**Kick-off memo: laser carving machine for yoga mats**

A yoga mat factory wants to carve patterns into finished mats without printing plates. We will build a four-post, gantry-type laser carving machine for it and for similar customers, 60 a year.

**Work.** Mats are 1,830 x 610 mm, loaded two side by side at a height of 700 to 850 mm. The surface carries 30 kg, spread out. Patterns keep 25 mm off the mat's edges. Up to 1,500 mm of pattern length must be carved without re-laying the mat. For longer ones, one re-laying is acceptable. Lines are 1.5 mm wide or finer everywhere, drawn at 7 m/s. The mats need a 100 W CO2 laser.

**Place.** Indoors, under a low ceiling: height at most 2,700 mm. Floor space is 1,750 mm wide and 2,500 mm long, including anything that moves out, but without hoses and cables. Mass is at most 220 kg, for an upper floor. The beam may be open, because the machine stands in a closed room whose door switch lies in the stop circuit.

**Handling.** Someone will lean on the work surface: 500 N on any edge must not tip the machine. Anything pushed by hand must survive reaching its stopping place at 0.8 m/s, fully loaded.

**Connections.** The customer's cabinet supplies 48, 24 and 5 V DC, 1,800 W continuous in all, digital position commands and the laser's switching signal. The chiller supplies water at 3 bar through 10 mm hoses. Both stand to the left. Loss of cooling or of any driven axis must stop the beam.

**Cost.** Works cost below 25,000 euros, most of which the laser and optics will take.

**Our shop.** We assemble machines from bought modules and light metalwork. We cannot machine a frame once it is joined, and our tumbler takes nothing longer than 300 mm.

**Design reasoning**

**What two mats ask of the beam**

With a 22 mm fence between the mats, the outermost line lies 11 + 610 - 25 = 596 mm from the centre. The pattern is 1,500 long, so length is harder to cover than width.

**1. Steer the light, not a carriage.** A travelling head that reverses from 7 m/s within 10 mm needs 7²/(2 x 0.01) = 2,450 m/s². Two scan mirrors avoid that. From 1,505 mm above the table the beam turns at 7/1.505 = 4.65 rad/s, and each mirror at half of that, 133°/s.

**2. Height and field.** The table top is at 770 and the beam axis at 2,275. The mirrors swing ±11°, the beam ±22°. Across the middle this reaches (36.5 + 1,505) x tan 22° = 623 to each side, and lengthwise 608.

A fixed table would need 750 lengthwise, so the beam would lean 26.5° there. The path from the objective to a corner is then about 1,940. With a 20 mm beam and a beam quality of 1.1, the spot is 1.27 x 1.1 x 0.0106 x 1,940/20 = 1.44 mm, and the slant stretches it on the mat to 1.44/0.85 = 1.7 mm. A 42 mm mirror would show only 42 x sin 31.8° = 22 mm to the beam. A head at the ceiling limit leans the beam less, but its longer path makes the line wider still. So I keep the lean at 22°, where the corner line is about 1.65 mm, still over the 1.5 allowed; a wider beam has to cure that.

**3. Move the mats in steps, by hand.** The table locks at two stations, 450 mm apart. Together they cover 1,216 + 450 = 1,666. A motor drive would add a motor, a servo and guarding for two moves a load, and the cost aim speaks against it. A table that holds the whole mat and carves its full length would take all of the 2,500 floor length and run out further beyond the feet. I accept a 131 mm mat overhang at the rear instead.

**4. Refocus on the way to the corners.** From the objective the path is 1,666 to the centre and 1,914 to a corner. A fixed focus would blur the corner by 20 x 248/1,666 = 3 mm. A flat-field lens would have to be about as wide as the 120 mm exit window, in zinc selenide. So a small f -50 lens moves ahead of a fixed f 150 objective.
- The corner needs 2.1 mm of lens travel; ±5 is available.
- Doing that in 20 ms takes 4 x 0.0021/0.02² = 21 m/s², or 2.9 N on a 0.14 kg slide. The voice coil is rated 10 N.

**5. Mirrors and motors.** At its flattest, 34° to the beam, a 42 mm wide mirror still shows 42 x sin 34° = 23.5 mm to the 20 mm beam. The second mirror is 68 long, because the first sweeps the beam along it. Each sits directly on a galvanometer motor. Taking all 0.1 kg of the rotor at the mirror's 12 mm radius of gyration, reaching 133°/s in 1 ms takes 0.033 N m, against 0.1 rated.

**6. Fold the beam beside the laser.** The scanner must hang over the middle, and its focus unit and expander reach 395 mm to the right. A 650 mm laser in line would end at 1,045, outside the frame's 760. So the laser lies alongside, and two mirrors under a small end cover turn the beam back. Everything stands on one 15 mm aluminium optical bed, the scanner, focus unit and uprights located by dowels. Three levelling sleeves carry it, so a roof that is not flat cannot twist it.

**7. A bolted frame.** A welded frame would need machining afterwards, which we cannot do. Slotted aluminium profile needs only square saw cuts and a few end threads, and its brackets slide to height. It is also light. The quarter-round posts leave 1,400 clear for a table 1,394 wide. Between hood and table the frame stays open, since the room is the guard.

**8. A table that stops and stays.** Two 20 mm profile rails carry four carriages. With 500 N on a front corner of the run-out table, the nearest carriage takes about 1.6 kN of its 17.8 kN rating.
- The loaded table weighs about 77.5 kg, so 0.8 m/s is 25 J. Two 20 J dampers at each end take it.
- A 10 mm sprung pin beside the left front outrigger locks into a hardened strip below the table. The strip slides on a nylon collar, which keeps it off the plunger's nose.

**9. Supply and fault stop.** The laser draws 48 x 35 = 1,680 W and three servo axes 3 x 1.25 x 24 = 90 W. Laser current runs in 10 mm² cores straight to the laser. The flow switch, in the return, and the ready contacts of all three servo boards lie in series in the laser's interlock. No cable runs to the moving table. A lined clamp on the hood takes the pull of conduit and hoses.

**Making 60 a year**

- Posts, rails, table planks, trims, fences, driver wall: 6063-T6 profile, sawn and drilled. No dies for special brackets; standard ones are bought.
- Cross bars, stop bars, stop blocks, outrigger ties, tie strips, index plate: flat bar, sawn and drilled in jigs.
- Detent strip: C45, with only the pin's track hardened.
- Foot plates, bed hangers and floor angles: laser-cut S235, the last two bent, zinc-plated. End walls: laser-cut 6061. Dust cap and water plate: laser-cut 5052.
- Twelve panels: 5052 sheet, laser-cut and bent. Housing, fold and focus covers: 1.5 mm DC01.
- Optical bed: routed from stress-relieved 6061 plate.
- Scanner block, clamps, optic mounts: milled 6061. Holders, plates, barrel, rings: turned 6061. Levelling sleeves: turned free-cutting steel.
- Pieces too long for the tumbler get a 0.3 mm chamfer on the cut edges that hands reach, down to the trims' mitred corners and the bars under the table. Cuts that end up against another piece or under a cover are deburred by hand before assembly, and so are the optical bed's ends and its hole for the window cell, which have no chamfer.
- Servo boards: etched FR4, three alike, on the finned driver wall.
- Bought: laser, motors, optics, guides, dampers, plunger, feet, sensors, fittings, connectors.

**Assembly and service**

1. Slide the nuts into every profile; fit feet to posts.
2. Join posts, rails and dividers bar by bar. A divider sets the height of the rail fitted after it. Match the diagonals.
3. Hang the bed bearers; fit guide bars and rails.
4. Add carriages, cross bars and table top, then stops, outriggers and index plate. Set the collar to touch the strip, and the dampers so that the pin drops at the end of their stroke.
5. Build the optics on a clean bench and screw each unit to the bed from below, the focus unit and laser from above.
6. Lift the bed onto the roof, level and lock it.
7. Connect water and leads, align, and close covers and panels.
8. On site, level the feet, set the floor angles down and mark their holes. Move the machine aside to drill, since the rail above leaves no room for it, then fix each angle with an M8 expansion anchor.

For cleaning, the exit window comes down in its cell by hand. The objective needs 27 mm to leave its bore and has 39.

**Check against the brief**

- Two mats, 25 mm border: met, 623 against 596.
- 1,500 mm in one laying: met. Carving runs from 7 to 1,673 mm behind the front fence. A pattern in the last part of the mat needs it turned round. So does one longer than 1,673 - 25 = 1,648, up to the full 1,780, and one turn is enough: met.
- Line 1.5 mm: 1.2 at the centre by calculation. Missed at the field's corners, where the slant stretches 1.42 to 1.42/0.86 = 1.65 mm. It comes of using one scanner for both mats, and stays open until the beam is wider. The expander must widen the beam to 23 mm, for 1.65 x 20/23 = 1.43 mm, to be measured because the beam quality of 1.1 is assumed. The scan mirrors then grow to 42 x 23/20 = 48 mm, too wide for the 45 mm motor seats they go in through, so scanner block and clamps must change with them, and the load on the motors has to be worked out.
- 7 m/s: met; 600°/s at the mirror gives 31.5 m/s.
- 30 kg: carriages ample, with about 1.6 kN of 17.8 on the nearest even under 500 N at a corner. The table's corner may sag by about 1 mm; to be tested.
- 500 N on an edge: met for tipping. With the table fully forward and no anchors the far feet would lift at (148.4 x 0.481 + 47.5 x 0.213) x 9.81/0.689, about 1.16 kN, on estimated masses. It is no seat. At this height people will sit on it all the same, and two of 100 kg, 1.96 kN, would tip it, so a steel angle ties each post to the floor. The far pair, 0.966 m from the near feet, holds (1.96 - 1.16) x 0.689/0.966 = 0.57 kN. That is 285 N on each angle. Its foot, 30 x 4 mm and anchored 25 mm from the post, bends most across the anchor's 9 mm hole, under 285 x 25/56 = 127 N/mm², against a yield point of 235. The toe reaches 25 further and can pry the anchor's pull up to 570 N, which the anchors must hold in the customer's floor. Sag under a hand, about 3 mm, is to be tested.
- Stopping from 0.8 m/s: met at both ends, 25 J against 40, provided that both dampers of a pair are set to meet the table together; one alone takes 20. Between the ends the strip has no hole: a pin that caught the table there would shift the index plate above about 0.23 m/s. The two stations cover the 1,666 without one, though some patterns are carved in two parts for it.
- Size: met; 1,567 wide of 1,750, 2,253 long with table travel, or 2,385 with the mats' overhang, of 2,500, and 2,397 high of 2,700.
- Loading height: met, 770 between 700 and 850.
- Mass: 196 kg estimated; to be weighed.
- Laser: met, 100 W at its output.
- Supply: met, 1,680 + 90 + 2 for pointer, sensors and interlock = 1,772 W continuous of 1,800; conduit and 10 mm hoses leave on the left. Leads for the digital position commands and the laser's switching signal are drawn. Tightness at 3 bar is to be tested.
- Fault stop: wired in series; to be tested.
- Cost: not costed; the parts list has to be priced against the 25,000 euros before release. The hand slide, sawn profile and bought modules serve it.

**To do next**

The model below doesn't have the wider beam yet, and this holds up its release. Expander, scan mirrors, scanner block and clamps have to be worked out for 23 mm, with the load on the motors and the room between the two mirrors, whose axes are 36.5 mm apart.

design.py (build123d, millimetres) builds the pieces and their assembly, and ends with product, the parts list, where each made piece names the folder of its shop programs. Its other words: bodies: what moves as one, the first standing still; joins: how the copies of a body hold; joints: a tree, each at 0 in the pose drawn; after: joints that move first; holds_by: the pair that keeps a setting, or hand, or load; stops: copies that meet at the end of a range; followers: pushed along until they touch; cables: drawn only; order: each copy with the way it comes from, and how far; show: about six seconds of the product at work; carries: the load of its use; yearly: how many are made in a year; spec: the ratings, loads, sizes and flows of such a product; drives: what moves each axis; tools: tool points with their payload. Part 1 of 4:

FILE: design.py
"""Four-post CO2 laser carving machine for mats: two scan mirrors and a focus lens on the roof, a slatted table on a hand slide."""
import math
from collections import defaultdict, namedtuple

from build123d import *


X, Y, Z = Vector(1, 0, 0), Vector(0, 1, 0), Vector(0, 0, 1)
SIDES = (-1, 1)
UP, DOWN = (Align.CENTER, Align.CENTER, Align.MIN), (Align.CENTER, Align.CENTER, Align.MAX)
PITCH = {3: 0.5, 4: 0.7, 5: 0.8, 6: 1, 8: 1.25, 12: 1.75, 16: 2}  # ISO metric coarse
CLEAR = {3: 3.4, 4: 4.5, 5: 5.5, 6: 6.6, 8: 9}
LEAD_IN = 0.4
DEBURR = 0.3  # breaks the cut edges that a hand meets, on pieces too large to tumble
SHEET_HOLE = 5.5  # for M4 in bent sheet
DEEP_SINK = 13.2  # sinks an M5 head 1 below the face

# ---- Slotted profile, 30 series, slot 8
CELL, PROFILE_R, PROFILE_WALL, CORE_D, CORNER_VOID = 30, 2, 2, 6.8, 3.4
SLOT, LIP, CHAMBER, CHAMBER_DEPTH, SLOT_DEPTH = 8.2, 2.1, 16.5, 4.7, 9
BRACKET, BRACKET_W, BRACKET_T, BRACKET_CHEEK, BRACKET_HOLE = 30, 28, 4, 4, 20
GUSSET, GUSSET_HOLES = 90, (BRACKET_HOLE, 70)  # under the outriggers

# ---- Frame
OPEN_X, OPEN_Y = 1400, 880  # clear between the posts
POST_X, POST_Y = OPEN_X / 2 + CELL, OPEN_Y / 2 + CELL  # a post's inner corner
RAIL_X, RAIL_Y = POST_X + CELL / 2, POST_Y + CELL / 2
TOP_Z, HOOD_Z, SIDE_Z, BASE_Z = 2200, 1753, 750, 485  # upper faces of the rails
BED_Z = 678  # upper face of the rails under the guide bars
POST_Z, FOOT_PLATE_T, FOOT_OFFSET = 100, 20, -11
FOOT_H, FOOT_D, FOOT_STUD, FOOT_BALL, FOOT_PIVOT = 35, 80, 80, 21, 21.5
ANGLE_W, ANGLE_T, ANGLE_H, ANGLE_FOOT, ANGLE_ANCHOR, ANGLE_SCREWS = CELL, BRACKET_T, 160, 50, 25, (120, 145)  # ties a post to the floor
HOOD_OPEN, BASE_OPEN, BASE_SIDE_OPEN = TOP_Z - 2 * CELL - HOOD_Z, BED_Z - 2 * CELL - BASE_Z, SIDE_Z - 2 * CELL - BASE_Z
Panel = namedtuple("Panel", "wide high thick hatch port", defaults=(2, False, False))
HOOD_PANEL, HOOD_SIDE_PANEL = Panel((OPEN_X - CELL) / 2, HOOD_OPEN), Panel(OPEN_Y, HOOD_OPEN, 2.5, True)
BASE_PANEL, BASE_SIDE_PANEL = Panel(OPEN_X / 2 - CELL, BASE_OPEN), Panel(OPEN_Y, BASE_SIDE_OPEN, port=True)
PANEL_GAP, PANEL_SCREW = 0.5, 11
PANEL_FLANGE, PANEL_CORNER = 26, 32  # return flanges, which end short of the brackets
HATCH_W = 240  # cable opening in each hood side
HATCH_H, HATCH_R, HATCH_LAND, HATCH_SCREW = 100, 40, 10, 142
ARM_L, ARM_X = 250, POST_X - CELL / 2  # outriggers beside the table's overhang
ARM_TIE_H = 20  # the tie hangs under the arms and leaves 25 for fingers beneath the table
HANGER_Y, HANGER_W = 140, 60
HANGER_T, HANGER_FOOT, HANGER_GAP, HANGER_SCREW = 4, 45, 2, 16
BEARER_L = OPEN_X - 2 * HANGER_T  # clears the hangers' bends
ROOF_X = 300

# ---- Table and its slide
TABLE_Z, TABLE_Y = 770, 182
SLATS, SLAT_PITCH, SEAM = 18, 77, 6
SLAT_W, SLAT_H, SLAT_L, SLAT_WALL, SLAT_FLOOR, SLAT_PAD = SLAT_PITCH - 0.5, 20, 1800, 1.5, 3, 6
SLAT_XS = sorted(s * ((SEAM + SLAT_W) / 2 + k * SLAT_PITCH) for s in SIDES for k in range(SLATS // 2))
SLAT_Z, TABLE_W = TABLE_Z - SLAT_H, 2 * SLAT_XS[-1] + SLAT_W
TRIM_T, TRIM_W, TRIM_PLAY, TRIM_SCREW = 1.6, 18, 0.4, 10
TRIM_RISE = TRIM_PLAY + TRIM_T
END_TRIM_XS, SIDE_TRIM_YS = [SLAT_XS[k] for k in (0, 6, 11, 17)], (-840, -280, 280, 840)
FENCE_W, FENCE_H, FENCE_FLOOR, FENCE_Y, FENCE_L = 22, 12, 5, -626, 1394
FENCE_XS = [SLAT_XS[k] for k in (1, 6, 11, 16)]
CENTRE_FENCE_L = 1678
CENTRE_FENCE_Y = FENCE_Y + (FENCE_W + CENTRE_FENCE_L) / 2
TIE_YS = (TABLE_Y - 782, TABLE_Y + 782)
TIE_W, TIE_T, CROSS_W, CROSS_T, CROSS_L, CROSS_PITCH = 25, 5, 80, 12, 1350, 670
END_STATIONS = (-450, 0)  # drawn at the rear one; at each the whole field lies on the table behind the front fence, which stays 115 short of the posts
CROSS_YS = [(s * CROSS_PITCH - sum(END_STATIONS)) / 2 for s in SIDES]
CROSS_REACH = CROSS_YS[1] + END_STATIONS[1]  # the same to the front and to the rear
BED_L, GUIDE_X = 1250, 362  # guide bars
STOP_BAR_H, STOP_BAR_T = 40, 15
STOP_BLOCK_X, STOP_BLOCK_W, STOP_BLOCK_T, STOP_BLOCK_H, STOP_BLOCK_SCREW = 295, 60, 30, 50, 12
DAMPER_X, DAMPER_D, DAMPER_PITCH, DAMPER_L, DAMPER_STROKE, DAMPER_ROD, DAMPER_PISTON = 312, 14, 1.5, 80, 16, 5, (10, -22, -18)
SENSOR_X, SENSOR_D, SENSOR_PITCH, SENSOR_L, SENSOR_GAP = -276, 12, 1, 75, 2
DETENT_W, DETENT_T, DETENT_L, DETENT_HOLE, DETENT_SPACER, DETENT_TRACK = 30, 8, 500, 10.1, 10, 4
DETENT_SCREWS = [(-9, 75 * k) for k in range(-2, 3)]
PLUNGER_Y, PLUNGER_D, PLUNGER_PITCH, PLUNGER_L, PLUNGER_PIN, PLUNGER_STROKE = -635, 16, 1.5, 26, 10, 8
PLUNGER_AF, PLUNGER_HEX, PLUNGER_KNOB, PLUNGER_SENSOR = 19, 8, (31, 29), 14
DETENT_X, DETENT_Y = SLAT_XS[0] - DETENT_SCREWS[0][0], PLUNGER_Y - sum(END_STATIONS) / 2
PLUNGER_X = DETENT_X + DETENT_TRACK
INDEX_L, INDEX_W, INDEX_T, INDEX_HOLE = 110, 120, 15, 8  # the wide holes let the pin line up with the strip
INDEX_SCREWS = [s * y for s in SIDES for y in (28, 48)]  # far apart, so that the plate stays set when the pin catches the table
GLIDE_D, GLIDE_BORE, GLIDE_H = 25, 16.3, 12  # round the plunger's nose and 1 above it: the strip slides on this collar
Guide = namedtuple("Guide", "length width high waist pitch hole head sink top gap wide long block along across thread deep")
TABLE_GUIDE = Guide(1240, 20, 17.5, 14.6, 60, 6, 9.5, 8.5, 30, 4.6, 44, 77.5, 50.5, 36, 32, 5, 6)  # profile rail 20
FOCUS_GUIDE = Guide(55, 9, 6.5, 7.4, 20, 3.5, 6, 3.5, 10, 2, 20, 28.9, 18.9, 10, 15, 3, 3)  # miniature rail 9

# ---- Housing; heights in it are measured from the optical bed's upper face
DECK_Z, DECK_T = 2240, 15
HOUSING_L, HOUSING_FRONT, HOUSING_TOP, SHEET = 820, -250, 2395 - DECK_Z, 1.5
HOUSING_REAR, WALL_T, COVER_PLAY = 200, 8, 0.5
DECK_FRONT, DECK_REAR, WALL_X = HOUSING_FRONT + SHEET, HOUSING_REAR - SHEET, (HOUSING_L - WALL_T) / 2
FOLD_END, FOLD_TOP, FOLD_CHAMFER, FOLD_FRONT = 472, 90, 16, -215
FOLD_REAR, FOLD_CHEEK, FOLD_GAP = 77, 67, 0.5
COVER_SCREW_XS, FOLD_SCREW_YS, WALL_SCREW_YS, LID_SCREW_YS = (-340, -110, 110, 340), (-130, -10), (-225, -25, 175), (-120, 120)
LEVEL_POINTS = ((ROOF_X, -215), (ROOF_X, 160), (-ROOF_X, -60))
SLEEVE_AF, SLEEVE_HEX, SLEEVE_L, SLEEVE_D, SLEEVE_PITCH, SLEEVE_RELIEF = 27, 17, 50, 16, 1.5, (13.6, 3)

# ---- Laser and fixed optics
BEAM_H, BEAM_OFFSET, LASER_Y = 35, 36.5, -175
LASER_X, LASER_L, LASER_W, LASER_H, LASER_DECK = -396, 650, 110, 145, 72
LASER_FEET = [(x, s * 64) for x in (90, 580) for s in SIDES]
PORT_Y, PORT_ZS, PORT_D, PORT_PITCH, FITTING_L, HOSE_D = -200, (97, 123), 13.16, 1.337, 24, 10  # G1/4
FOLD_X, FOLD_MIRROR_D, MIRROR_T = 432, 25, 3
PLATE_D, PLATE_T, PLATE_RECESS, PLATE_RECESS_D, PLATE_PCD, PIVOT_D, PIVOT_SEAT = 42, 8, 2, FOLD_MIRROR_D + 0.2, 33, 6, 4
UPRIGHT_W, UPRIGHT_H, UPRIGHT_T, UPRIGHT_SCREW, UPRIGHT_DOWEL = 42, 58, 10, 7, 15
PIVOT_GAP = math.sqrt(PIVOT_D ** 2 - PIVOT_SEAT ** 2)
FOLD_SETBACK = MIRROR_T - PLATE_RECESS + PLATE_T + PIVOT_GAP  # mirror face to post face
COMBINER_X, COMBINER_D, COMBINER_T, COMBINER_BORE, COMBINER_RELIEF = 355, 20, 2, 17, (32, 7)
POINTER_Y, POINTER_D, POINTER_L, POINTER_PLAY = -140, 12, 35, 2
POINTER_AF, POINTER_T, POINTER_FOOT, POINTER_RINGS = 32, 26, 16, (4, 22)
EXPANDER_X, EXPANDER_D, EXPANDER_L, EXPANDER_THREAD, EXPANDER_PITCH, EXPANDER_NOSE = 385, 28, 55, 22, 0.75, 8  # 1.5 x: the laser's beam of 2 and 7 mrad is 20 wide in the scanner, 1.2 on the table
EXPANDER_LENSES = ((12.7, 0), (20, 49))  # diameter, seat
BEAM_HOLE = 14

# ---- Scanner, about the Y mirror's centre
SWING = 11  # each way; the beam turns twice as far and covers 1,240 x 1,210 on the table
BLOCK, BLOCK_Y, BLOCK_TOP, BLOCK_R, BLOCK_SCREW, BLOCK_DOWEL = 146, 6, 55, 6, 62, (48, -65)
DOWEL_SLIP, DOWEL_SLOT, DOWEL_DEPTH = 4.03, 6, 7  # one dowel stands in a hole, the other in a slot
CAVITY_D, CAVITY_TOP, INLET_D, EXIT_D = 110, 30, 32, 144
WINDOW_D, WINDOW_T, WINDOW_POCKET, WINDOW_SEAT_D, WINDOW_SEAT = 120, 4, 120.4, 124.2, 5.6
RING_D, RING_T, RING_FLARE, RING_PCD, RING_CUP, RING_SKIRT = 143, 6, 116, 131, (124, 5.2), (138, 19)
MOTOR_D, MOTOR_NECK, MOTOR_BACK_D, MOTOR_L, SHAFT_D, SHAFT_FLAT, MOTOR_PLUG = 45, 31, 48, 70, 8, 3.5, (30, 61)
MOTOR_BEARING_ZS = (2, 46)
CLAMP_T, CLAMP_SLIT, CLAMP_EAR, CLAMP_PINCH, CLAMP_SCREW = 14, 1.5, 10, 38, (-24, 22)
HOLDER_D, HOLDER_L, HOLDER_GAP, TANG, HOLDER_SCREWS, BOND = 16, 20, 2, 5, (3.5, 9), 0.05
MIRROR_W = 42
X_MOTOR_FACE, Y_MOTOR_FACE = BLOCK_TOP + CLAMP_T - MOTOR_NECK, BLOCK / 2 + CLAMP_T - MOTOR_NECK

# ---- Focus unit, along x about the returning beam
STROKE = 5  # each way
FOCUS_X0, FOCUS_X1, FOCUS_W, FOCUS_T, FOCUS_H = 129, 305, 80, 8, 58
FOCUS_AXIS = BEAM_H - FOCUS_T
FOCUS_SCREW_Y, FOCUS_SCREW_XS, FOCUS_DOWELS = 32, (200, 288), ((300, 0), (160, 0))
MOUNT_X, MOUNT_L, MOUNT_BORE, MOUNT_DEPTH, MOUNT_SCREWS, THUMB_AT = 135, 50, 46, 40, (10, 40), 12  # the barrel lifts out between mount and scanner
STATOR_D, STATOR_L, STATOR_BORE, STATOR_PCD = 50, 32, 22, 34
BARREL_X, BARREL_L, BARREL_D, BARREL_COLLAR, BARREL_BORE = 112, 50, 45.95, (52, 10), 34
OBJECTIVE_D, OBJECTIVE_F, OBJECTIVE_SEAT_D, OBJECTIVE_SEAT, LENS_EDGE = 38.1, 150, 38.2, 12, 3
LENS_THREAD, LENS_PITCH, LENS_THREAD_L, LENS_RELIEF, LENS_RING_L, LENS_RING_NOSE = 40, 1, 6, (40.6, 2), 8, (37.6, 3.5)
CARRIER_X, CARRIER_L, CARRIER_W, CARRIER_H, CARRIER_T, CARRIER_FOOT, CARRIAGE_AT = 229, 48, 36, 32, 12, 5.5, 32
CARRIER_AXIS = FOCUS_AXIS - FOCUS_GUIDE.top
FINGER_W, FINGER_Y, STOP_Y, STOP_D, STOP_BUSH, STOP_H = 8, -33, -28, 12, 7, 18
LENS_D, LENS_SEAT, LENS_BORE, COIL_SCREW, CAP_H, CAP_T = 19, 4.2, 15, 13.5, 22, 2
READER_Y, READER_H, READER_SCREW = 26, 18, 10
FOCUS_COVER_X, FOCUS_GROMMET, GROMMET_HOLE = 161, (CARRIER_X, 42), 16

# ---- Electrics and water
DRIVER_Y, DRIVER_L, DRIVER_H, DRIVER_T, DRIVER_FOOT, DRIVER_FINS, DRIVER_SCREW_XS = 160, 320, 110, 6, (30, 10), (32, 57, 82, 107), (-140, 0, 140)
BOARD_W, BOARD_H, BOARD_T, BOARD_Z, BOARD_XS, STANDOFF = 100, 90, 1.6, 58, (-105, 0, 105), 6
BOARD_HOLES = [(sx * 45, sy * 40) for sx in SIDES for sy in SIDES]
SOCKETS = {"power": (-26, 36), "motor": (34, 36), "command": (-24, -38), "detector": (24, -38), "ready": (-42, -8)}
BRIDGE_AT, SOCKET_H = (6, 29), 13
LOOP_D, LOOP_PIN = 1.6, 1.25  # the interlock's single cores, each on one pole of a JST XH socket
CONDUIT_AT, CONDUIT_D, CONDUIT_BORE = (-360, 60), 42, 36
CONNECTOR_D, CONNECTOR_L, PLUG_L, FLANGE_T, FLANGE_SCREW = 48, 24, 70, 5, 25
SPLITTER_AT, SPLITTER_SCREW, EARTH_AT = (-255, 110), 27, (-370, 150)
WATER_Y, WATER_PLATE, WATER_T, WATER_REACH, WATER_PITCH, BULKHEAD_D, BULKHEAD_L = -110, (90, 110), 3, 52, 50, 20, 32
Gland = namedtuple("Gland", "thread flats dome high cable")
GLAND_AT, BED_GLAND = (-385, -50), Gland(12, 15, 16.7, 22, 4)
PANEL_GLAND, PANEL_GLAND_HOLE = Gland(16, 19, 21.3, 25, 7), 16.5
Clip = namedtuple("Clip", "d reach y xs")  # bore, distance to the screw, places
CLIP_T, LEAD_CLIP, BUNDLE_CLIP = 1.2, Clip(3, 9.5, -84, (-240, 20, 280)), Clip(10, 13, 68, (-215,))
PIPE_CLAMP_Y, PIPE_CLAMP_TURN, PIPE_CLAMP_H, PIPE_CLAMP_D, PIPE_CLAMP_W, PIPE_LINER, PIPE_BAND = -40, -30, 59, 51, 20, 3, 1.5
PIPE_SQUEEZE = 0.5  # conduit and hoses press so far into the liner
JUNCTION_X, JUNCTION, JUNCTION_SCREW, JUNCTION_PORTS, JUNCTION_PLUG = -190, (130, 26, 18), 57, (-37.5, -12.5, 12.5, 37.5), 28
PIN_LANE, FRONT_LANE, REAR_LANE = -560, JUNCTION_X + JUNCTION_PORTS[2], JUNCTION_X + JUNCTION_PORTS[3]  # the sensors' leads cross the rails here


# ======== Sections and holes. A corner is (x, y) or (x, y, radius).

Drilling = namedtuple("Drilling", "at along d depth tap thread pitch sink", defaults=(0, 0, 0, 0))


def plain(at, along, d, depth, sink=0):
    return Drilling(Vector(at), along, d, depth, sink=sink)


def tapped(at, along, size, thread, through=False, pitch=None):
    """A blind thread is drilled three pitches deeper."""
    pitch = pitch or PITCH[size]
    return Drilling(Vector(at), along, round(size - pitch, 1 if size <= 13 else 2), thread + (0 if through else 3 * pitch), size, thread, pitch)


def at(origin, z=Z, x=None):
    return Location(Plane(origin=origin, x_dir=x, z_dir=z))


def drill(holes):
    for hole in holes:
        with Locations(at(hole.at, hole.along)):
            Cylinder(hole.d / 2, hole.depth, align=UP, mode=Mode.SUBTRACT)
            if hole.tap:
                Cylinder(hole.tap / 2, hole.thread, align=UP, mode=Mode.SUBTRACT)
            if hole.sink:
                Cone(hole.sink / 2, hole.d / 2, (hole.sink - hole.d) / 2, align=UP, mode=Mode.SUBTRACT)


def rounded(corners):
    face = Face(Wire.make_polygon([c[:2] for c in corners]))
    for x, y, radius in (c for c in corners if len(c) == 3 and c[2]):
        face = face.fillet_2d(radius, [face.vertices().sort_by_distance((x, y, 0))[0]])
    return face if face.normal_at().Z > 0 else -face


def shape(corners, voids=(), cores=()):
    with BuildSketch() as sketch:
        add(rounded(corners))
        for void in voids:
            add(rounded(void), mode=Mode.SUBTRACT)
        for core in cores:
            with Locations(core):
                Circle(CORE_D / 2, mode=Mode.SUBTRACT)
    return sketch.sketch


def box(x0, y0, x1, y1, radius=0):
    return [(x0, y0, radius), (x1, y0, radius), (x1, y1, radius), (x0, y1, radius)]


def both_halves(right):
    return right + [(-c[0], *c[1:]) for c in reversed(right)]


def on_circle(diameter, count, start=0):
    return [(diameter / 2 * math.cos(a), diameter / 2 * math.sin(a)) for a in (math.radians(start + 360 * k / count) for k in range(count))]


def on_face(points, centre, angle):
    """Points (along, depth) on the face of a profile cell that looks toward the angle."""
    c, s = round(math.cos(math.radians(angle))), round(math.sin(math.radians(angle)))
    return [(centre[0] + (CELL / 2 - v) * c - u * s, centre[1] + (CELL / 2 - v) * s + u * c) for u, v in points]


SLOT_FLOOR = CHAMBER / 2 - (SLOT_DEPTH - CHAMBER_DEPTH)
T_SLOT = both_halves([(-SLOT / 2, 0), (-SLOT / 2, LIP), (-CHAMBER / 2, LIP), (-CHAMBER / 2, CHAMBER_DEPTH), (-SLOT_FLOOR, SLOT_DEPTH)])
HOLLOW = both_halves([(PROFILE_WALL - CELL / 2, CHAMBER_DEPTH), (-CHAMBER / 2, CHAMBER_DEPTH), (-SLOT_FLOOR, SLOT_DEPTH)])
POST_CORES = ((CELL / 2, -CELL / 2), (-CELL / 2, CELL / 2))


def corner_void(x, y, sx, sy):
    near, far = SLAT_WALL, SLAT_WALL + CORNER_VOID
    return box(x - sx * far, y - sy * far, x - sx * near, y - sy * near)


def bar_section():
    h, c = CELL / 2, (0, 0)
    corners = [*on_face(T_SLOT, c, 0), (h, h, PROFILE_R), *on_face(T_SLOT, c, 90), (-h, h, PROFILE_R),
               *on_face(T_SLOT, c, 180), (-h, -h, PROFILE_R), *on_face(T_SLOT, c, 270), (h, -h, PROFILE_R)]
    return corners, [corner_void(sx * h, sy * h, sx, sy) for sx in SIDES for sy in SIDES], [c]


def rail_section():
    h = CELL / 2
    low, high = (0, -h), (0, h)
    corners = [*on_face(T_SLOT, low, 0), *on_face(T_SLOT, high, 0), (h, CELL, PROFILE_R), *on_face(T_SLOT, high, 90), (-h, CELL, PROFILE_R),
               *on_face(T_SLOT, high, 180), *on_face(T_SLOT, low, 180), (-h, -CELL, PROFILE_R), *on_face(T_SLOT, low, 270), (h, -CELL, PROFILE_R)]
    middle = on_face(HOLLOW, low, 90) + on_face(HOLLOW, high, 270)
    return corners, [middle, *(corner_void(sx * h, sy * CELL, sx, sy) for sx in SIDES for sy in SIDES)], [low, high]


def post_section():
    """Two slotted arms about the inner corner, joined by a hollow quarter round."""
    a, b = POST_CORES
    inside = CELL - PROFILE_WALL
    corners = [(-CELL, -CELL, CELL), *on_face(T_SLOT, a, 270), (CELL, -CELL, PROFILE_R), *on_face(T_SLOT, a, 0), (CELL, 0, PROFILE_R), *on_face(T_SLOT, a, 90),
               (0, 0), *on_face(T_SLOT, b, 0), (0, CELL, PROFILE_R), *on_face(T_SLOT, b, 90), (-CELL, CELL, PROFILE_R), *on_face(T_SLOT, b, 180)]
    quarter = [*on_face(HOLLOW, a, 180), (-inside, -inside, inside), *on_face(HOLLOW, b, 270), (-PROFILE_WALL, -PROFILE_WALL)]
    return corners, [quarter, corner_void(CELL, -CELL, 1, -1), corner_void(CELL, 0, 1, 1), corner_void(0, CELL, 1, 1), corner_void(-CELL, CELL, -1, 1)], POST_CORES


def slat_section():
    """A hollow plank with a deep slot 8, whose floor takes the fixing screws; a pad in each cell takes the trim's."""
    w, t, knee = SLAT_W / 2, SLAT_WALL, SLAT_H - CHAMBER_DEPTH
    throat = knee - (CHAMBER - SLOT) / 2
    corners = both_halves([(w, 0), (w, SLAT_H, 0.5), (SLOT / 2, SLAT_H), (SLOT / 2, SLAT_H - LIP), (CHAMBER / 2, SLAT_H - LIP),
                           (CHAMBER / 2, knee), (SLOT / 2, throat), (SLOT / 2, SLAT_FLOOR)])
    near, far = (w - TRIM_SCREW + s * SLAT_PAD / 2 for s in SIDES)
    cell = [(SLOT / 2 + t, t), (near, t), (near, SLAT_FLOOR), (far, SLAT_FLOOR), (far, t), (w - t, t),
            (w - t, SLAT_H - t), (CHAMBER / 2 + t, SLAT_H - t), (CHAMBER / 2 + t, knee - t / 2), (SLOT / 2 + t, throat - t / 2)]
    return corners, [cell, [(-x, y) for x, y in cell]]


def trim_section():
    """A grooved channel that slips over the slats' edges."""
    top, mid = SLAT_H + TRIM_RISE, SLAT_H / 2
    return [[(-TRIM_T, -TRIM_T, 1), (TRIM_W, -TRIM_T), (TRIM_W, 0), (0, 0), (0, SLAT_H + TRIM_PLAY), (TRIM_W, SLAT_H + TRIM_PLAY), (TRIM_W, top),
             (10, top), (9.6, top - 0.4), (6.4, top - 0.4), (6, top), (-TRIM_T, top, 1),
             (-TRIM_T, mid + 3), (0.5 - TRIM_T, mid + 2.5), (0.5 - TRIM_T, mid - 2.5), (-TRIM_T, mid - 3)]]


def fence_section():
    return [both_halves([(FENCE_W / 2, 0, 0.5), (FENCE_W / 2, FENCE_H, 1), (SLOT / 2, FENCE_H), (SLOT / 2, FENCE_H - LIP),
                         (CHAMBER / 2, FENCE_H - LIP), (CHAMBER / 2, FENCE_FLOOR)])]


def driver_wall_section():
    foot, high = DRIVER_FOOT
    fins = [c for y in DRIVER_FINS for c in ((DRIVER_T, y, 1), (foot - 6, y, 1), (foot - 6, y + 3, 1), (DRIVER_T, y + 3, 1))]
    return [[(0, 0), (foot, 0), (foot, high, 1), (DRIVER_T, high, 2), *fins[:-1], (0, DRIVER_H, 1)]]


def break_ends(builder, ends):
    """Chamfers the edges of the outermost face in each of these directions."""
    for end in ends:
        chamfer(builder.faces().sort_by(Axis((0, 0, 0), end))[-1].edges(), DEBURR)


def profile(section, length, holes=(), open_ends=()):
    """A length of extrusion along z, about its middle."""
    with BuildPart() as bar:
        extrude(shape(*section), amount=length / 2, both=True)
        break_ends(bar, open_ends)
        drill(holes)
    return bar.part


def plate(corners, thickness, holes=()):
    """A flat piece on z = 0."""
    with BuildPart() as flat:
        extrude(shape(corners), amount=thickness)
        drill(holes)
    return flat.part


def flat_bar(x, y, z, holes=(), open_ends=()):
    with BuildPart() as bar:
        Box(x, y, z, align=UP)
        break_ends(bar, open_ends)
        drill(holes)
    return bar.part


# ======== Frame

POST_L = TOP_Z - POST_Z
POST_HOLES = [tapped((*c, -POST_L / 2), Z, 8, 20) for c in POST_CORES]
FOOT_PLATE = [(-CELL, -CELL, CELL), (CELL, -CELL, PROFILE_R), (CELL, 0, PROFILE_R), (0, CELL, PROFILE_R), (-CELL, CELL, PROFILE_R)]
FOOT_PLATE_HOLES = [tapped((FOOT_OFFSET, FOOT_OFFSET, 0), Z, 16, FOOT_PLATE_T, True), *(plain(c, Z, CLEAR[8], FOOT_PLATE_T, 17.9) for c in POST_CORES)]
ARM_TIE_HOLES = [plain((s * ARM_X, 0), Z, CLEAR[5], ARM_TIE_H, DEEP_SINK) for s in SIDES]
STOP_BAR_HOLES = [*(plain((s * GUIDE_X, -STOP_BAR_T / 2, CELL / 2), Y, CLEAR[8], STOP_BAR_T) for s in SIDES),
                  *(tapped((s * DAMPER_X, -STOP_BAR_T / 2, STOP_BAR_H / 2), Y, DAMPER_D, STOP_BAR_T, True, DAMPER_PITCH) for s in SIDES),
                  tapped((SENSOR_X, -STOP_BAR_T / 2, STOP_BAR_H / 2), Y, SENSOR_D, STOP_BAR_T, True, SENSOR_PITCH)]
GUIDE_BAR_HOLES = [tapped((0, 0, s * BED_L / 2), Z * -s, 8, 24) for s in SIDES]
HANGER_DROP, HANGER_REACH = SIDE_Z - BED_Z + 2 * CELL, 2 * CELL - HANGER_GAP - 2
HANGER_HOLES = [*(plain((1.5 * CELL - HANGER_GAP, s * HANGER_SCREW, 0), Z, CLEAR[6], HANGER_T) for s in SIDES),
                plain((CELL / 2 - HANGER_FOOT, 0, -HANGER_DROP), -Z, CLEAR[6], HANGER_T)]
HATCH = both_halves([(-HATCH_W / 2, 0, 1), (-HATCH_W / 2, HATCH_H, HATCH_R)])


def make_post():
    """The foot plate covers the lower end; the upper one lies open."""
    return profile(post_section(), POST_L, POST_HOLES, open_ends=[Z])


def make_foot_plate():
    return plate(FOOT_PLATE, FOOT_PLATE_T, FOOT_PLATE_HOLES)


def make_floor_angle():
    """Its leg lies on a post's slot, its foot on the floor."""
    t = ANGLE_T
    with BuildPart() as angle:
        extrude(Plane.XZ * shape([(0, 0, 2 * t), (ANGLE_FOOT, 0), (ANGLE_FOOT, t), (t, t, t), (t, ANGLE_H), (0, ANGLE_H)]), amount=ANGLE_W / 2, both=True)
        drill([plain((ANGLE_ANCHOR, 0, 0), Z, CLEAR[8], t), *(plain((0, 0, z), X, CLEAR[6], t) for z in ANGLE_SCREWS)])
    return angle.part


def make_long_rail():
    return profile(rail_section(), OPEN_X)


def make_side_rail():
    return profile(rail_section(), OPEN_Y)


def make_roof_bearer():
    return profile(rail_section(), 2 * POST_Y)


def make_bed_bearer():
    return profile(rail_section(), BEARER_L)


def make_base_divider():
    return profile(rail_section(), BASE_OPEN)


def make_long_bar():
    return profile(bar_section(), OPEN_X)


def make_side_bar():
    return profile(bar_section(), OPEN_Y)


def make_hood_divider():
    return profile(bar_section(), HOOD_OPEN)


def make_outrigger_arm():
    return profile(bar_section(), ARM_L)


def make_outrigger_tie():
    return flat_bar(2 * POST_X, CELL, ARM_TIE_H, ARM_TIE_HOLES, open_ends=[-X, X])


def make_guide_bar():
    return profile(bar_section(), BED_L, GUIDE_BAR_HOLES)


def make_stop_bar():
    """Bolted to the ends of both guide bars, it carries the dampers and shuts the rails."""
    return flat_bar(2 * GUIDE_X + CELL, STOP_BAR_T, STOP_BAR_H, STOP_BAR_HOLES, open_ends=[-X, X])


def make_bed_hanger():
    """A Z strap: its top lies on the side rail, its foot under a bed bearer."""
    t = HANGER_T
    strap = [(HANGER_REACH, 0), (HANGER_REACH, t), (0, t, 2 * t), (0, -HANGER_DROP, t), (-HANGER_FOOT, -HANGER_DROP),
             (-HANGER_FOOT, -HANGER_DROP - t), (t, -HANGER_DROP - t, 2 * t), (t, 0, t)]
    with BuildPart() as hanger:
        extrude(Plane.XZ * shape(strap), amount=HANGER_W / 2, both=True)
        drill(HANGER_HOLES)
    return hanger.part


def panel_edges(panel):
    """From the lower edge round: a place with x along the edge and y inward, half the length, and the spans that are flanged."""
    w, h = panel.wide / 2 - PANEL_GAP, panel.high / 2 - PANEL_GAP
    for k, (half, out) in enumerate([(w, h), (h, w)] * 2):
        end, inner = half - PANEL_CORNER, HATCH_W / 2 + HATCH_LAND
        spans = [(-end, -inner), (inner, end)] if panel.hatch and k == 0 else [(-end, end)] if half > 100 else []
        yield Rot(0, 0, 90 * k) * Pos(0, -out), half, spans


def on_edge(edge, row):
    return [(p.X, p.Y, *c[2:]) for c in row for p in [(edge * Pos(*c[:2])).position]]


def panel_rims(panel):
    """The cut edges of the face, each from one flange round a corner or the hatch to the next."""
    rims = [[]]
    for edge, half, spans in panel_edges(panel):
        rims[-1] += on_edge(edge, [(-half, 0, 1)])
        for a, b in spans:
            rims[-1] += on_edge(edge, [*(HATCH if a > 0 else []), (a - panel.thick, 0)])
            rims.append(on_edge(edge, [(b + panel.thick, 0)]))
    return [rims[-1] + rims[0], *rims[1:-1]]


def panel_outline(panel, tab):
    """The face; a flange's tab ends so far inside the edge, and has a small relief on either side"""
    t, corners = panel.thick, []
    for edge, half, spans in panel_edges(panel):
        row = [(-half, 0, 1)]
        for a, b in spans:
            if a > 0:
                row += HATCH
            row += [(a - t, 0), (a - t, 3 * t, 0.8), (a, 3 * t, 0.8), (a, tab), (b, tab), (b, 3 * t, 0.8), (b + t, 3 * t, 0.8), (b + t, 0)]
        corners += on_edge(edge, row)
    return corners


def panel_holes(panel):
    """One in each corner. A panel with a hatch stands on its lower flanges, and these are screwed down too."""
    x, y, drop = panel.wide / 2 - PANEL_SCREW, panel.high / 2 - PANEL_SCREW, PANEL_GAP * panel.hatch
    return [*(plain((sx * x, sy * y + drop), Z, SHEET_HOLE, panel.thick) for sx in SIDES for sy in SIDES),
            *(plain((s * HATCH_SCREW, drop - panel.high / 2, -BRACKET_W / 2), Y, SHEET_HOLE, panel.thick) for s in SIDES if panel.hatch)]


def panel_ports(panel):
    """A way for the sensor cable"""
    return [plain((0, 0), Z, PANEL_GLAND_HOLE, panel.thick)] if panel.port else []


def tray(panel):
    """The face lies on z = 0, the flanges point down."""
    t = panel.thick
    flange = shape([(3 * t, 0), (3 * t, t), (0, t, 2 * t), (0, t - PANEL_FLANGE), (t, t - PANEL_FLANGE), (t, 0, t)])
    with BuildPart() as sheet:
        extrude(shape([c for rim in panel_rims(panel) for c in rim]), amount=t)
        break_ends(sheet, [-Z, Z])
        extrude(shape(panel_outline(panel, 2 * t)), amount=t, mode=Mode.INTERSECT)
        for edge, _, spans in panel_edges(panel):
            for a, b in spans:
                extrude(edge * (Plane.YZ.offset(a) * flange), amount=b - a)
        drill(panel_holes(panel) + panel_ports(panel))
    return sheet.part


def make_hood_panel():
    return tray(HOOD_PANEL)


def make_hood_side_panel():
    return tray(HOOD_SIDE_PANEL)


def make_base_panel():
    return tray(BASE_PANEL)


def make_base_side_panel():
    return tray(BASE_SIDE_PANEL)


# ======== Table

TAPPING_PILOT, TAPPING_CLEAR = 2.3, 3.2
SLAT_SCREW_YS = (TIE_YS[0], *CROSS_YS, TIE_YS[1])
SLAT_HOLES = [*(plain((0, 0, y - TABLE_Y), Y, CLEAR[4], SLAT_FLOOR) for y in SLAT_SCREW_YS),
              *(plain((0, 0, s * (SLAT_L / 2 - TRIM_SCREW)), Y, TAPPING_PILOT, SLAT_FLOOR) for s in SIDES)]
EDGE_SLAT_HOLES = [*SLAT_HOLES, *(plain((0, 0, DETENT_Y + y - TABLE_Y), Y, CLEAR[4], SLAT_FLOOR) for _, y in DETENT_SCREWS),
                   *(plain((s * (SLAT_W / 2 - TRIM_SCREW), 0, y), Y, TAPPING_PILOT, SLAT_FLOOR) for s in SIDES for y in SIDE_TRIM_YS)]
END_TRIM_HOLES, SIDE_TRIM_HOLES = ([plain((TRIM_SCREW, -TRIM_T, z), Y, TAPPING_CLEAR, TRIM_T) for z in row] for row in (END_TRIM_XS, SIDE_TRIM_YS))
FENCE_HOLES = [plain((0, 0, x), Y, CLEAR[4], FENCE_FLOOR) for x in FENCE_XS]
CENTRE_FENCE_HOLES = [plain((0, 0, y - CENTRE_FENCE_Y), Y, CLEAR[4], FENCE_FLOOR) for y in SLAT_SCREW_YS]
TIE_HOLES = [tapped((x, 0, TIE_T), -Z, 4, TIE_T, True) for x in (*SLAT_XS, 0)]
CARRIAGE_SCREWS = [(s * GUIDE_X + sx * TABLE_GUIDE.across / 2, sy * TABLE_GUIDE.along / 2) for s in SIDES for sx in SIDES for sy in SIDES]
CROSS_HOLES = [*(tapped((x, 0, CROSS_T), -Z, 4, CROSS_T, True) for x in (*SLAT_XS, 0)),
               *(tapped((s * STOP_BLOCK_X + u * STOP_BLOCK_SCREW, 0, CROSS_T), -Z, 6, CROSS_T, True) for s in SIDES for u in SIDES),
               *(plain((x, y, CROSS_T), -Z, CLEAR[5], CROSS_T, DEEP_SINK) for x, y in CARRIAGE_SCREWS)]
STOP_BLOCK_HOLES = [plain((s * STOP_BLOCK_SCREW, 0), Z, CLEAR[6], STOP_BLOCK_H, 13.5) for s in SIDES]
DETENT_HOLES = [*(plain((DETENT_TRACK, PLUNGER_Y - station - DETENT_Y), Z, DETENT_HOLE, DETENT_T, DETENT_HOLE + 2 * LEAD_IN) for station in END_STATIONS),
                *(tapped(p, Z, 4, DETENT_T, True) for p in DETENT_SCREWS)]
INDEX_X, INDEX_Y = INDEX_L / 2 - POST_X, -POST_Y - (CELL + GUSSET + ARM_L) / 2  # midway between gusset and tie
INDEX_HOLES = [*(plain((-ARM_X - INDEX_X, y), Z, INDEX_HOLE, INDEX_T) for y in INDEX_SCREWS),
               tapped((PLUNGER_X - INDEX_X, PLUNGER_Y - INDEX_Y), Z, PLUNGER_D, INDEX_T, True, PLUNGER_PITCH)]


def make_table_slat():
    return profile(slat_section(), SLAT_L, SLAT_HOLES)


def make_edge_slat():
    return profile(slat_section(), SLAT_L, EDGE_SLAT_HOLES)


def mitred_trim(length, holes):
    with BuildPart() as trim:
        extrude(shape(*trim_section()), amount=length / 2 + 2 * TRIM_T, both=True)
        for s in SIDES:
            split(bisect_by=Plane(origin=(0, 0, s * length / 2), z_dir=(1, 0, s)), keep=Keep.BOTTOM)
            split(bisect_by=Plane(origin=(DEBURR - TRIM_T, 0, s * (length / 2 + TRIM_T)), z_dir=(-1, 0, s)), keep=Keep.BOTTOM)  # breaks the table's corner
        drill(holes)
    return trim.part


def make_end_trim():
    return mitred_trim(TABLE_W, END_TRIM_HOLES)


def make_side_trim():
    return mitred_trim(SLAT_L, SIDE_TRIM_HOLES)


def make_front_fence():
    return profile(fence_section(), FENCE_L, FENCE_HOLES, open_ends=[-Z, Z])


def make_centre_fence():
    return profile(fence_section(), CENTRE_FENCE_L, CENTRE_FENCE_HOLES, open_ends=[-Z, Z])


def make_tie_strip():
    return flat_bar(CROSS_L, TIE_W, TIE_T, TIE_HOLES, open_ends=[-X, X])


def make_cross_bar():
    return flat_bar(CROSS_L, CROSS_W, CROSS_T, CROSS_HOLES, open_ends=[-X, X])


def make_stop_block():
    return flat_bar(STOP_BLOCK_W, STOP_BLOCK_T, STOP_BLOCK_H, STOP_BLOCK_HOLES)


def make_detent_strip():
    return flat_bar(DETENT_W, DETENT_L, DETENT_T, DETENT_HOLES, open_ends=[-Y, Y])


def make_index_plate():
    return flat_bar(INDEX_L, INDEX_W, INDEX_T, INDEX_HOLES)


# ======== Fixed optics. An upright's face lies on z = 0, the beam runs at y = 0, y points up.

def facing(x, y, normal):
    """A place on the beam that looks along the normal."""
    normal = normal.normalized()
    return at((x, y, BEAM_H), normal, Z.cross(normal))


def upright_foot(thickness):
    """Two threads, and two reamed holes for the bed's dowels."""
    return ([tapped((s * UPRIGHT_SCREW, -BEAM_H, -thickness / 2), Y, 4, 12) for s in SIDES],
            [plain((s * UPRIGHT_DOWEL, -BEAM_H, -thickness / 2), Y, DOWEL_SLIP, DOWEL_DEPTH + 2) for s in SIDES])


FOLD_MIRRORS = [facing(FOLD_X, LASER_Y, Y - X), facing(FOLD_X, BEAM_OFFSET, -Y - X)]
FOLD_POSTS = [place * Pos(0, 0, -FOLD_SETBACK) for place in FOLD_MIRRORS]
COMBINER, POINTER, EXPANDER = facing(COMBINER_X, LASER_Y, X + Y), facing(COMBINER_X, POINTER_Y, -Y), facing(EXPANDER_X, BEAM_OFFSET, -X)
UPRIGHT = both_halves([(UPRIGHT_W / 2, -BEAM_H), (UPRIGHT_W / 2, UPRIGHT_H - BEAM_H, 5)])
UPRIGHT_FEET, UPRIGHT_DOWELS = upright_foot(UPRIGHT_T)
POINTER_FEET, POINTER_DOWELS = upright_foot(POINTER_T)
UPRIGHTS = [*((place, UPRIGHT_FEET, UPRIGHT_DOWELS) for place in (*FOLD_POSTS, COMBINER, EXPANDER)), (POINTER, POINTER_FEET, POINTER_DOWELS)]
ADJUSTERS = on_circle(PLATE_PCD, 3, 90)
FOLD_POST_HOLES = [plain((0, 0), -Z, PIVOT_SEAT, UPRIGHT_T), *(plain(p, -Z, CLEAR[3], UPRIGHT_T) for p in ADJUSTERS)]
MIRROR_PLATE_HOLES = [tapped(p, -Z, 3, PLATE_T, True) for p in ADJUSTERS]
COMBINER_BORES = [plain((0, 0), -Z, COMBINER_BORE, UPRIGHT_T), plain((0, 0), -Z, COMBINER_D + 0.2, COMBINER_T), plain((0, 0, -UPRIGHT_T), Z, *COMBINER_RELIEF)]
POINTER_SIDE, POINTER_NECK = POINTER_AF * math.tan(math.radians(30)), (POINTER_AF + POINTER_FOOT - BEAM_H) * math.tan(math.radians(30))
POINTER_OUTLINE = both_halves([(UPRIGHT_W / 2, -BEAM_H), (UPRIGHT_W / 2, POINTER_FOOT - BEAM_H, 1), (POINTER_NECK, POINTER_FOOT - BEAM_H, 5.5),
                               (POINTER_SIDE, 0, 2), (POINTER_SIDE / 2, POINTER_AF / 2, 2)])
POINTER_BORE = plain((0, 0), -Z, POINTER_D + 2 * POINTER_PLAY, POINTER_T, POINTER_D + 2 * (POINTER_PLAY + LEAD_IN))
POINTER_ADJUSTERS = [tapped((x, y, -z), -Vector(x, y).normalized(), 3, (POINTER_AF - POINTER_BORE.d) / 2 + 1, True) for z in POINTER_RINGS for x, y in on_circle(POINTER_AF, 3, 90)]
EXPANDER_SEAT = tapped((0, 0), -Z, EXPANDER_THREAD, UPRIGHT_T, True, EXPANDER_PITCH)


def upright(corners, thickness, holes):
    with BuildPart() as block:
        extrude(shape(corners), amount=-thickness)
        drill(holes)
    return block.part


def make_mirror_post():
    return upright(UPRIGHT, UPRIGHT_T, UPRIGHT_FEET + UPRIGHT_DOWELS + FOLD_POST_HOLES)


def make_combiner_mount():
    return upright(UPRIGHT, UPRIGHT_T, UPRIGHT_FEET + UPRIGHT_DOWELS + COMBINER_BORES)


def make_expander_mount():
    return upright(UPRIGHT, UPRIGHT_T, [*UPRIGHT_FEET, *UPRIGHT_DOWELS, EXPANDER_SEAT])


def make_pointer_mount():
    """The pointer floats in two rings of three screws, which shift and tilt it onto the laser's beam and lock it there."""
    return upright(POINTER_OUTLINE, POINTER_T, [*POINTER_FEET, *POINTER_DOWELS, POINTER_BORE, *POINTER_ADJUSTERS])


def make_mirror_plate():
    """Tilts on a ball; three screws set and lock it."""
    with BuildPart() as disc:
        Cylinder(PLATE_D / 2, PLATE_T, align=DOWN)
        chamfer(disc.edges().filter_by(GeomType.CIRCLE), LEAD_IN)
        CounterBoreHole(PIVOT_SEAT / 2, PLATE_RECESS_D / 2, PLATE_RECESS)
        drill(MIRROR_PLATE_HOLES)
    return disc.part


# ======== Scanner

X_CLAMP, Y_CLAMP = at((0, BEAM_OFFSET, BLOCK_TOP), Z, X), at((-BLOCK / 2, 0, 0), -X, -Y)
BLOCK_OUTLINE = box(-BLOCK / 2, BLOCK_Y - BLOCK / 2, BLOCK / 2, BLOCK_Y + BLOCK / 2, BLOCK_R)
BLOCK_SCREWS = [(sx * BLOCK_SCREW, BLOCK_Y + sy * BLOCK_SCREW) for sx in SIDES for sy in SIDES]
BLOCK_DOWELS = [(s * BLOCK_DOWEL[0], BLOCK_Y + BLOCK_DOWEL[1]) for s in SIDES]
RING_SCREWS = on_circle(RING_PCD, 6, 30)
CLAMP_SCREWS = [(CLAMP_SCREW[0], s * CLAMP_SCREW[1]) for s in SIDES]
BLOCK_HOLES = [*(tapped((x, y, -BEAM_H), Z, 6, 13) for x, y in BLOCK_SCREWS),
               *(tapped((x, BLOCK_Y + y, -BEAM_H), Z, 3, 8) for x, y in RING_SCREWS),
               *(tapped((clamp * Pos(*p)).position, -Plane(clamp).z_dir, 4, 13) for clamp in (X_CLAMP, Y_CLAMP) for p in CLAMP_SCREWS)]
DOWEL_HOLE = plain((*BLOCK_DOWELS[0], -BEAM_H), Z, DOWEL_SLIP, DOWEL_DEPTH + 2)
CAVITY = plain((0, BLOCK_Y, -BEAM_H), Z, CAVITY_D, BEAM_H + CAVITY_TOP)
WINDOW_RECESS = plain((0, BLOCK_Y, -BEAM_H), Z, WINDOW_SEAT_D, WINDOW_SEAT, WINDOW_SEAT_D + 2 * LEAD_IN)
X_SEAT = plain(X_CLAMP.position, -Z, MOTOR_D, BLOCK_TOP - CAVITY_TOP, MOTOR_D + 2 * LEAD_IN)
Y_SEAT = plain(Y_CLAMP.position, X, MOTOR_D, 28, MOTOR_D + 2 * LEAD_IN)
INLET = plain((BLOCK / 2, BEAM_OFFSET, 0), -X, INLET_D, 46)
CLAMP_OUTLINE = [(-31, -29, 5), (30, -29, 14), (30, -CLAMP_EAR, 3.5), (44, -CLAMP_EAR, 1), (44, CLAMP_EAR, 1), (30, CLAMP_EAR, 3.5), (30, 29, 14), (-31, 29, 5)]
CLAMP_BORE = plain((0, 0, CLAMP_T), -Z, MOTOR_D, CLAMP_T, MOTOR_D + 2 * LEAD_IN)
CLAMP_HOLES = [*(plain((*p, CLAMP_T), -Z, CLEAR[4], CLAMP_T) for p in CLAMP_SCREWS),
               plain((CLAMP_PINCH, CLAMP_EAR, CLAMP_T / 2), -Y, CLEAR[4], CLAMP_EAR), tapped((CLAMP_PINCH, CLAMP_EAR, CLAMP_T / 2), -Y, 4, 2 * CLAMP_EAR, True)]
HOLDER_HOLES = [tapped((HOLDER_D / 2, 0, -z), -X, 3, HOLDER_D / 2 - 3, True) for z in HOLDER_SCREWS]
RING_HOLES = [plain(p, -Z, CLEAR[3], RING_T) for p in RING_SCREWS]


def make_scanner_block():
    with BuildPart() as block:
        extrude(Plane.XY.offset(-BEAM_H) * shape(BLOCK_OUTLINE), amount=BEAM_H + BLOCK_TOP)
        drill([CAVITY, WINDOW_RECESS, X_SEAT, Y_SEAT, INLET])
        drill([*BLOCK_HOLES, DOWEL_HOLE])
        with BuildSketch(Plane.XY.offset(-BEAM_H)), Locations(BLOCK_DOWELS[1]):
            SlotOverall(DOWEL_SLOT, DOWEL_SLIP)
        extrude(amount=DOWEL_DEPTH, mode=Mode.SUBTRACT)
    return block.part


def make_motor_clamp():
    with BuildPart() as clamp:
        extrude(shape(CLAMP_OUTLINE), amount=CLAMP_T)
        drill([CLAMP_BORE, *CLAMP_HOLES])
        Box(MOTOR_D, CLAMP_SLIT, CLAMP_T, align=(Align.MIN, Align.CENTER, Align.MIN), mode=Mode.SUBTRACT)
    return clamp.part


def make_mirror_holder():
    """The slot puts the mirror's face on the axis."""
    with BuildPart() as holder:
        Cylinder(HOLDER_D / 2, HOLDER_L, align=DOWN)
        CounterSinkHole(SHAFT_D / 2, SHAFT_D / 2 + LEAD_IN, counter_sink_angle=90)
        with Locations((-MIRROR_T / 2, 0, -HOLDER_L)):
            Box(MIRROR_T + 2 * BOND, HOLDER_D, TANG, align=UP, mode=Mode.SUBTRACT)
        drill(HOLDER_HOLES)
    return holder.part


def make_window_ring():
    """A cell: window and seal lie in its cup and come down with it; the skirt is its grip."""
    with BuildPart() as ring:
        Cylinder(RING_D / 2, RING_T + RING_SKIRT[1], align=DOWN)
        Cylinder(RING_CUP[0] / 2, RING_CUP[1], align=UP)
        ends = ring.edges().filter_by(GeomType.CIRCLE).sort_by(Axis.Z)
        chamfer([ends[0], ends[-1]], LEAD_IN)
        Cylinder(WINDOW_POCKET / 2, RING_CUP[1], align=UP, mode=Mode.SUBTRACT)
        Cone(RING_FLARE / 2, CAVITY_D / 2, RING_T, align=DOWN, mode=Mode.SUBTRACT)
        with Locations((0, 0, -RING_T)):
            Cylinder(RING_SKIRT[0] / 2, RING_SKIRT[1], align=DOWN, mode=Mode.SUBTRACT)
        drill(RING_HOLES)
    return ring.part


# ======== Focus unit

MOUNT, ENTRY = facing(MOUNT_X, 0, -X), facing(FOCUS_X1, 0, X)
SLIDE_X = CARRIER_X + CARRIAGE_AT
FOCUS_END = both_halves([(FOCUS_W / 2, -FOCUS_AXIS), (FOCUS_W / 2, FOCUS_H - FOCUS_AXIS, 3)])
STATOR_SCREWS = on_circle(STATOR_PCD, 4, 45)
MOUNT_FEET = [tapped((s * FOCUS_SCREW_Y, -FOCUS_AXIS, -z), Y, 4, 10) for s in SIDES for z in MOUNT_SCREWS]
ENTRY_FEET = [tapped((s * FOCUS_SCREW_Y / 2, -FOCUS_AXIS, -UPRIGHT_T / 2), Y, 4, 10) for s in SIDES]

MOUNT_TOPS, ENTRY_TOPS = ([tapped((s * FOCUS_SCREW_Y * 0.75, FOCUS_H - FOCUS_AXIS, -z), -Y, 4, 8) for s in SIDES] for z in (MOUNT_L - 5, UPRIGHT_T / 2))
THUMB_HOLE = tapped((0, FOCUS_H - FOCUS_AXIS, -THUMB_AT), -Y, 4, FOCUS_H - FOCUS_AXIS - MOUNT_BORE / 2 + 1, True)
BARREL_SEAT = plain((0, 0), -Z, MOUNT_BORE, MOUNT_DEPTH, MOUNT_BORE + 2 * LEAD_IN)
MOUNT_BACK = [plain((0, 0, -MOUNT_L), Z, STATOR_BORE, MOUNT_L - MOUNT_DEPTH), *(plain((*p, -MOUNT_L), Z, CLEAR[3], MOUNT_L - MOUNT_DEPTH) for p in STATOR_SCREWS)]
ENTRY_BORE = plain((0, 0), -Z, BEAM_HOLE, UPRIGHT_T)
FOCUS_FEET = [(place * Pos(h.at)).position for place, holes in ((MOUNT, MOUNT_FEET), (ENTRY, ENTRY_FEET)) for h in holes]
FOCUS_TOPS = [(place * Pos(h.at)).position for place, holes in ((MOUNT, MOUNT_TOPS), (ENTRY, ENTRY_TOPS)) for h in holes]
FOCUS_SCREWS = [(x, s * FOCUS_SCREW_Y) for x in FOCUS_SCREW_XS for s in SIDES]
FOCUS_RAIL_XS = [SLIDE_X + k * FOCUS_GUIDE.pitch for k in (-1, 0, 1)]
FOCUS_STOPS = [(SLIDE_X + s * (STROKE + (FINGER_W + STOP_D) / 2), STOP_Y) for s in SIDES]
READER_SCREWS = [(SLIDE_X + s * READER_SCREW, READER_Y) for s in SIDES]
FOCUS_BASE = box(FOCUS_X0, -FOCUS_W / 2, FOCUS_X1 + 3, FOCUS_W / 2, 3)
FOCUS_BASE_HOLES = [*(plain((p.X, p.Y), Z, CLEAR[4], FOCUS_T, 9) for p in FOCUS_FEET), *(plain(p, Z, CLEAR[4], FOCUS_T) for p in FOCUS_SCREWS),
                    *(tapped(p, Z, 3, FOCUS_T, True) for p in (*READER_SCREWS, *((x, 0) for x in FOCUS_RAIL_XS))), *(tapped(p, Z, 4, FOCUS_T, True) for p in FOCUS_STOPS)]
FOCUS_DOWEL_HOLE = plain(FOCUS_DOWELS[0], Z, DOWEL_SLIP, FOCUS_T)
CARRIER_OUTLINE = [(0, -CARRIER_W / 2), (CARRIAGE_AT - FINGER_W / 2, -CARRIER_W / 2, 5.5), (CARRIAGE_AT - FINGER_W / 2, FINGER_Y, 1), (CARRIAGE_AT + FINGER_W / 2, FINGER_Y, 1),
                   (CARRIAGE_AT + FINGER_W / 2, -CARRIER_W / 2, 5.5), (CARRIER_L, -CARRIER_W / 2, 1), (CARRIER_L, CARRIER_W / 2, 1), (0, CARRIER_W / 2)]
CARRIER_SCREWS = [(CARRIAGE_AT + sx * FOCUS_GUIDE.along / 2, sy * FOCUS_GUIDE.across / 2) for sx in SIDES for sy in SIDES]
LENS_RECESS = plain((CARRIER_T, 0, CARRIER_AXIS), -X, LENS_D + 0.1, LENS_SEAT)
LENS_WAY = plain((CARRIER_T, 0, CARRIER_AXIS), -X, LENS_BORE, CARRIER_T)
CARRIER_HOLES = [*(plain(p, Z, CLEAR[3], CARRIER_FOOT) for p in CARRIER_SCREWS), *(plain((CARRIER_T, s * COIL_SCREW, CARRIER_AXIS), -X, CLEAR[3], CARRIER_T) for s in SIDES)]
CAP_OUTLINE = box(-CARRIER_W / 2, -CAP_H / 2, CARRIER_W / 2, CAP_H / 2, 3)
CAP_HOLES = [plain((0, 0), Z, BEAM_HOLE, CAP_T), *(plain((s * COIL_SCREW, 0), Z, CLEAR[3], CAP_T) for s in SIDES)]
LENS_RING_HOLES = [plain(p, -Z, 1.2, 2) for p in on_circle(36.4, 2)]  # for a pin spanner
FOCUS_COVER_W, FOCUS_COVER_H = FOCUS_W + 2 * (COVER_PLAY + SHEET), FOCUS_T + FOCUS_H + SHEET
FOCUS_COVER_HOLES = [*(plain(p, Z, SHEET_HOLE, SHEET) for p in FOCUS_TOPS), plain((FOCUS_GROMMET[0], FOCUS_COVER_W / 2, FOCUS_GROMMET[1]), -Y, GROMMET_HOLE, SHEET)]


def make_focus_base():
    with BuildPart() as base:
        extrude(shape(FOCUS_BASE), amount=FOCUS_T)
        drill([*FOCUS_BASE_HOLES, FOCUS_DOWEL_HOLE])
        with BuildSketch(), Locations(FOCUS_DOWELS[1]):
            SlotOverall(DOWEL_SLOT, DOWEL_SLIP)
        extrude(amount=FOCUS_T, mode=Mode.SUBTRACT)
    return base.part


def make_objective_mount():
    return upright(FOCUS_END, MOUNT_L, [BARREL_SEAT, *MOUNT_BACK, *MOUNT_FEET, *MOUNT_TOPS, THUMB_HOLE])


def make_entry_plate():
    return upright(FOCUS_END, UPRIGHT_T, [ENTRY_BORE, *ENTRY_FEET, *ENTRY_TOPS])


def make_lens_carrier():
    with BuildPart() as carrier:
        extrude(shape(CARRIER_OUTLINE), amount=CARRIER_FOOT)
        Box(CARRIER_T, CARRIER_W, CARRIER_H, align=(Align.MIN, Align.CENTER, Align.MIN))
        drill([LENS_WAY, LENS_RECESS, *CARRIER_HOLES])
    return carrier.part


def make_dust_cap():
    return plate(CAP_OUTLINE, CAP_T, CAP_HOLES)


def make_objective_barrel():
    """Slides in its mount to set the working distance."""
    with BuildPart() as barrel:
        Cylinder(BARREL_D / 2, BARREL_L, align=DOWN)
        Cylinder(BARREL_COLLAR[0] / 2, BARREL_COLLAR[1], align=DOWN)
        ends = barrel.edges().filter_by(GeomType.CIRCLE).sort_by(Axis.Z)
        chamfer([ends[0], ends[-1]], 2 * LEAD_IN)
        CounterBoreHole(BARREL_BORE / 2, OBJECTIVE_SEAT_D / 2, OBJECTIVE_SEAT)
        Cylinder(LENS_THREAD / 2, LENS_THREAD_L, align=DOWN, mode=Mode.SUBTRACT)
        with Locations((0, 0, -LENS_THREAD_L)):
            Cylinder(LENS_RELIEF[0] / 2, LENS_RELIEF[1], align=DOWN, mode=Mode.SUBTRACT)
    return barrel.part


def make_lens_ring():
    with BuildPart() as ring:
        Cylinder(LENS_RING_NOSE[0] / 2, LENS_RING_L, align=DOWN)
        Cylinder(LENS_THREAD / 2, LENS_RING_L - LENS_RING_NOSE[1], align=DOWN)
        Hole(BARREL_BORE / 2)
        drill(LENS_RING_HOLES)
    return ring.part


def channel_section(y0, y1, z0, z1):
    """A sheet bent twice, open below."""
    t = SHEET
    return [(y1, z0), (y1, z1, 2 * t), (y0, z1, 2 * t), (y0, z0), (y0 + t, z0), (y0 + t, z1 - t, t), (y1 - t, z1 - t, t), (y1 - t, z0)]


def make_focus_cover():
    with BuildPart() as cover:
        extrude(Plane.YZ.offset(FOCUS_COVER_X) * shape(channel_section(-FOCUS_COVER_W / 2, FOCUS_COVER_W / 2, 1, FOCUS_COVER_H)), amount=FOCUS_X1 - FOCUS_COVER_X)
        drill(FOCUS_COVER_HOLES)
    return cover.part


# ======== Optical bed and housing

def on_bed(place, holes):
    return [tuple((place * Pos(h.at)).position)[:2] for h in holes]


TONGUE_FRONT, TONGUE_REAR = FOLD_FRONT + SHEET + 0.5, FOLD_REAR - SHEET - 0.5
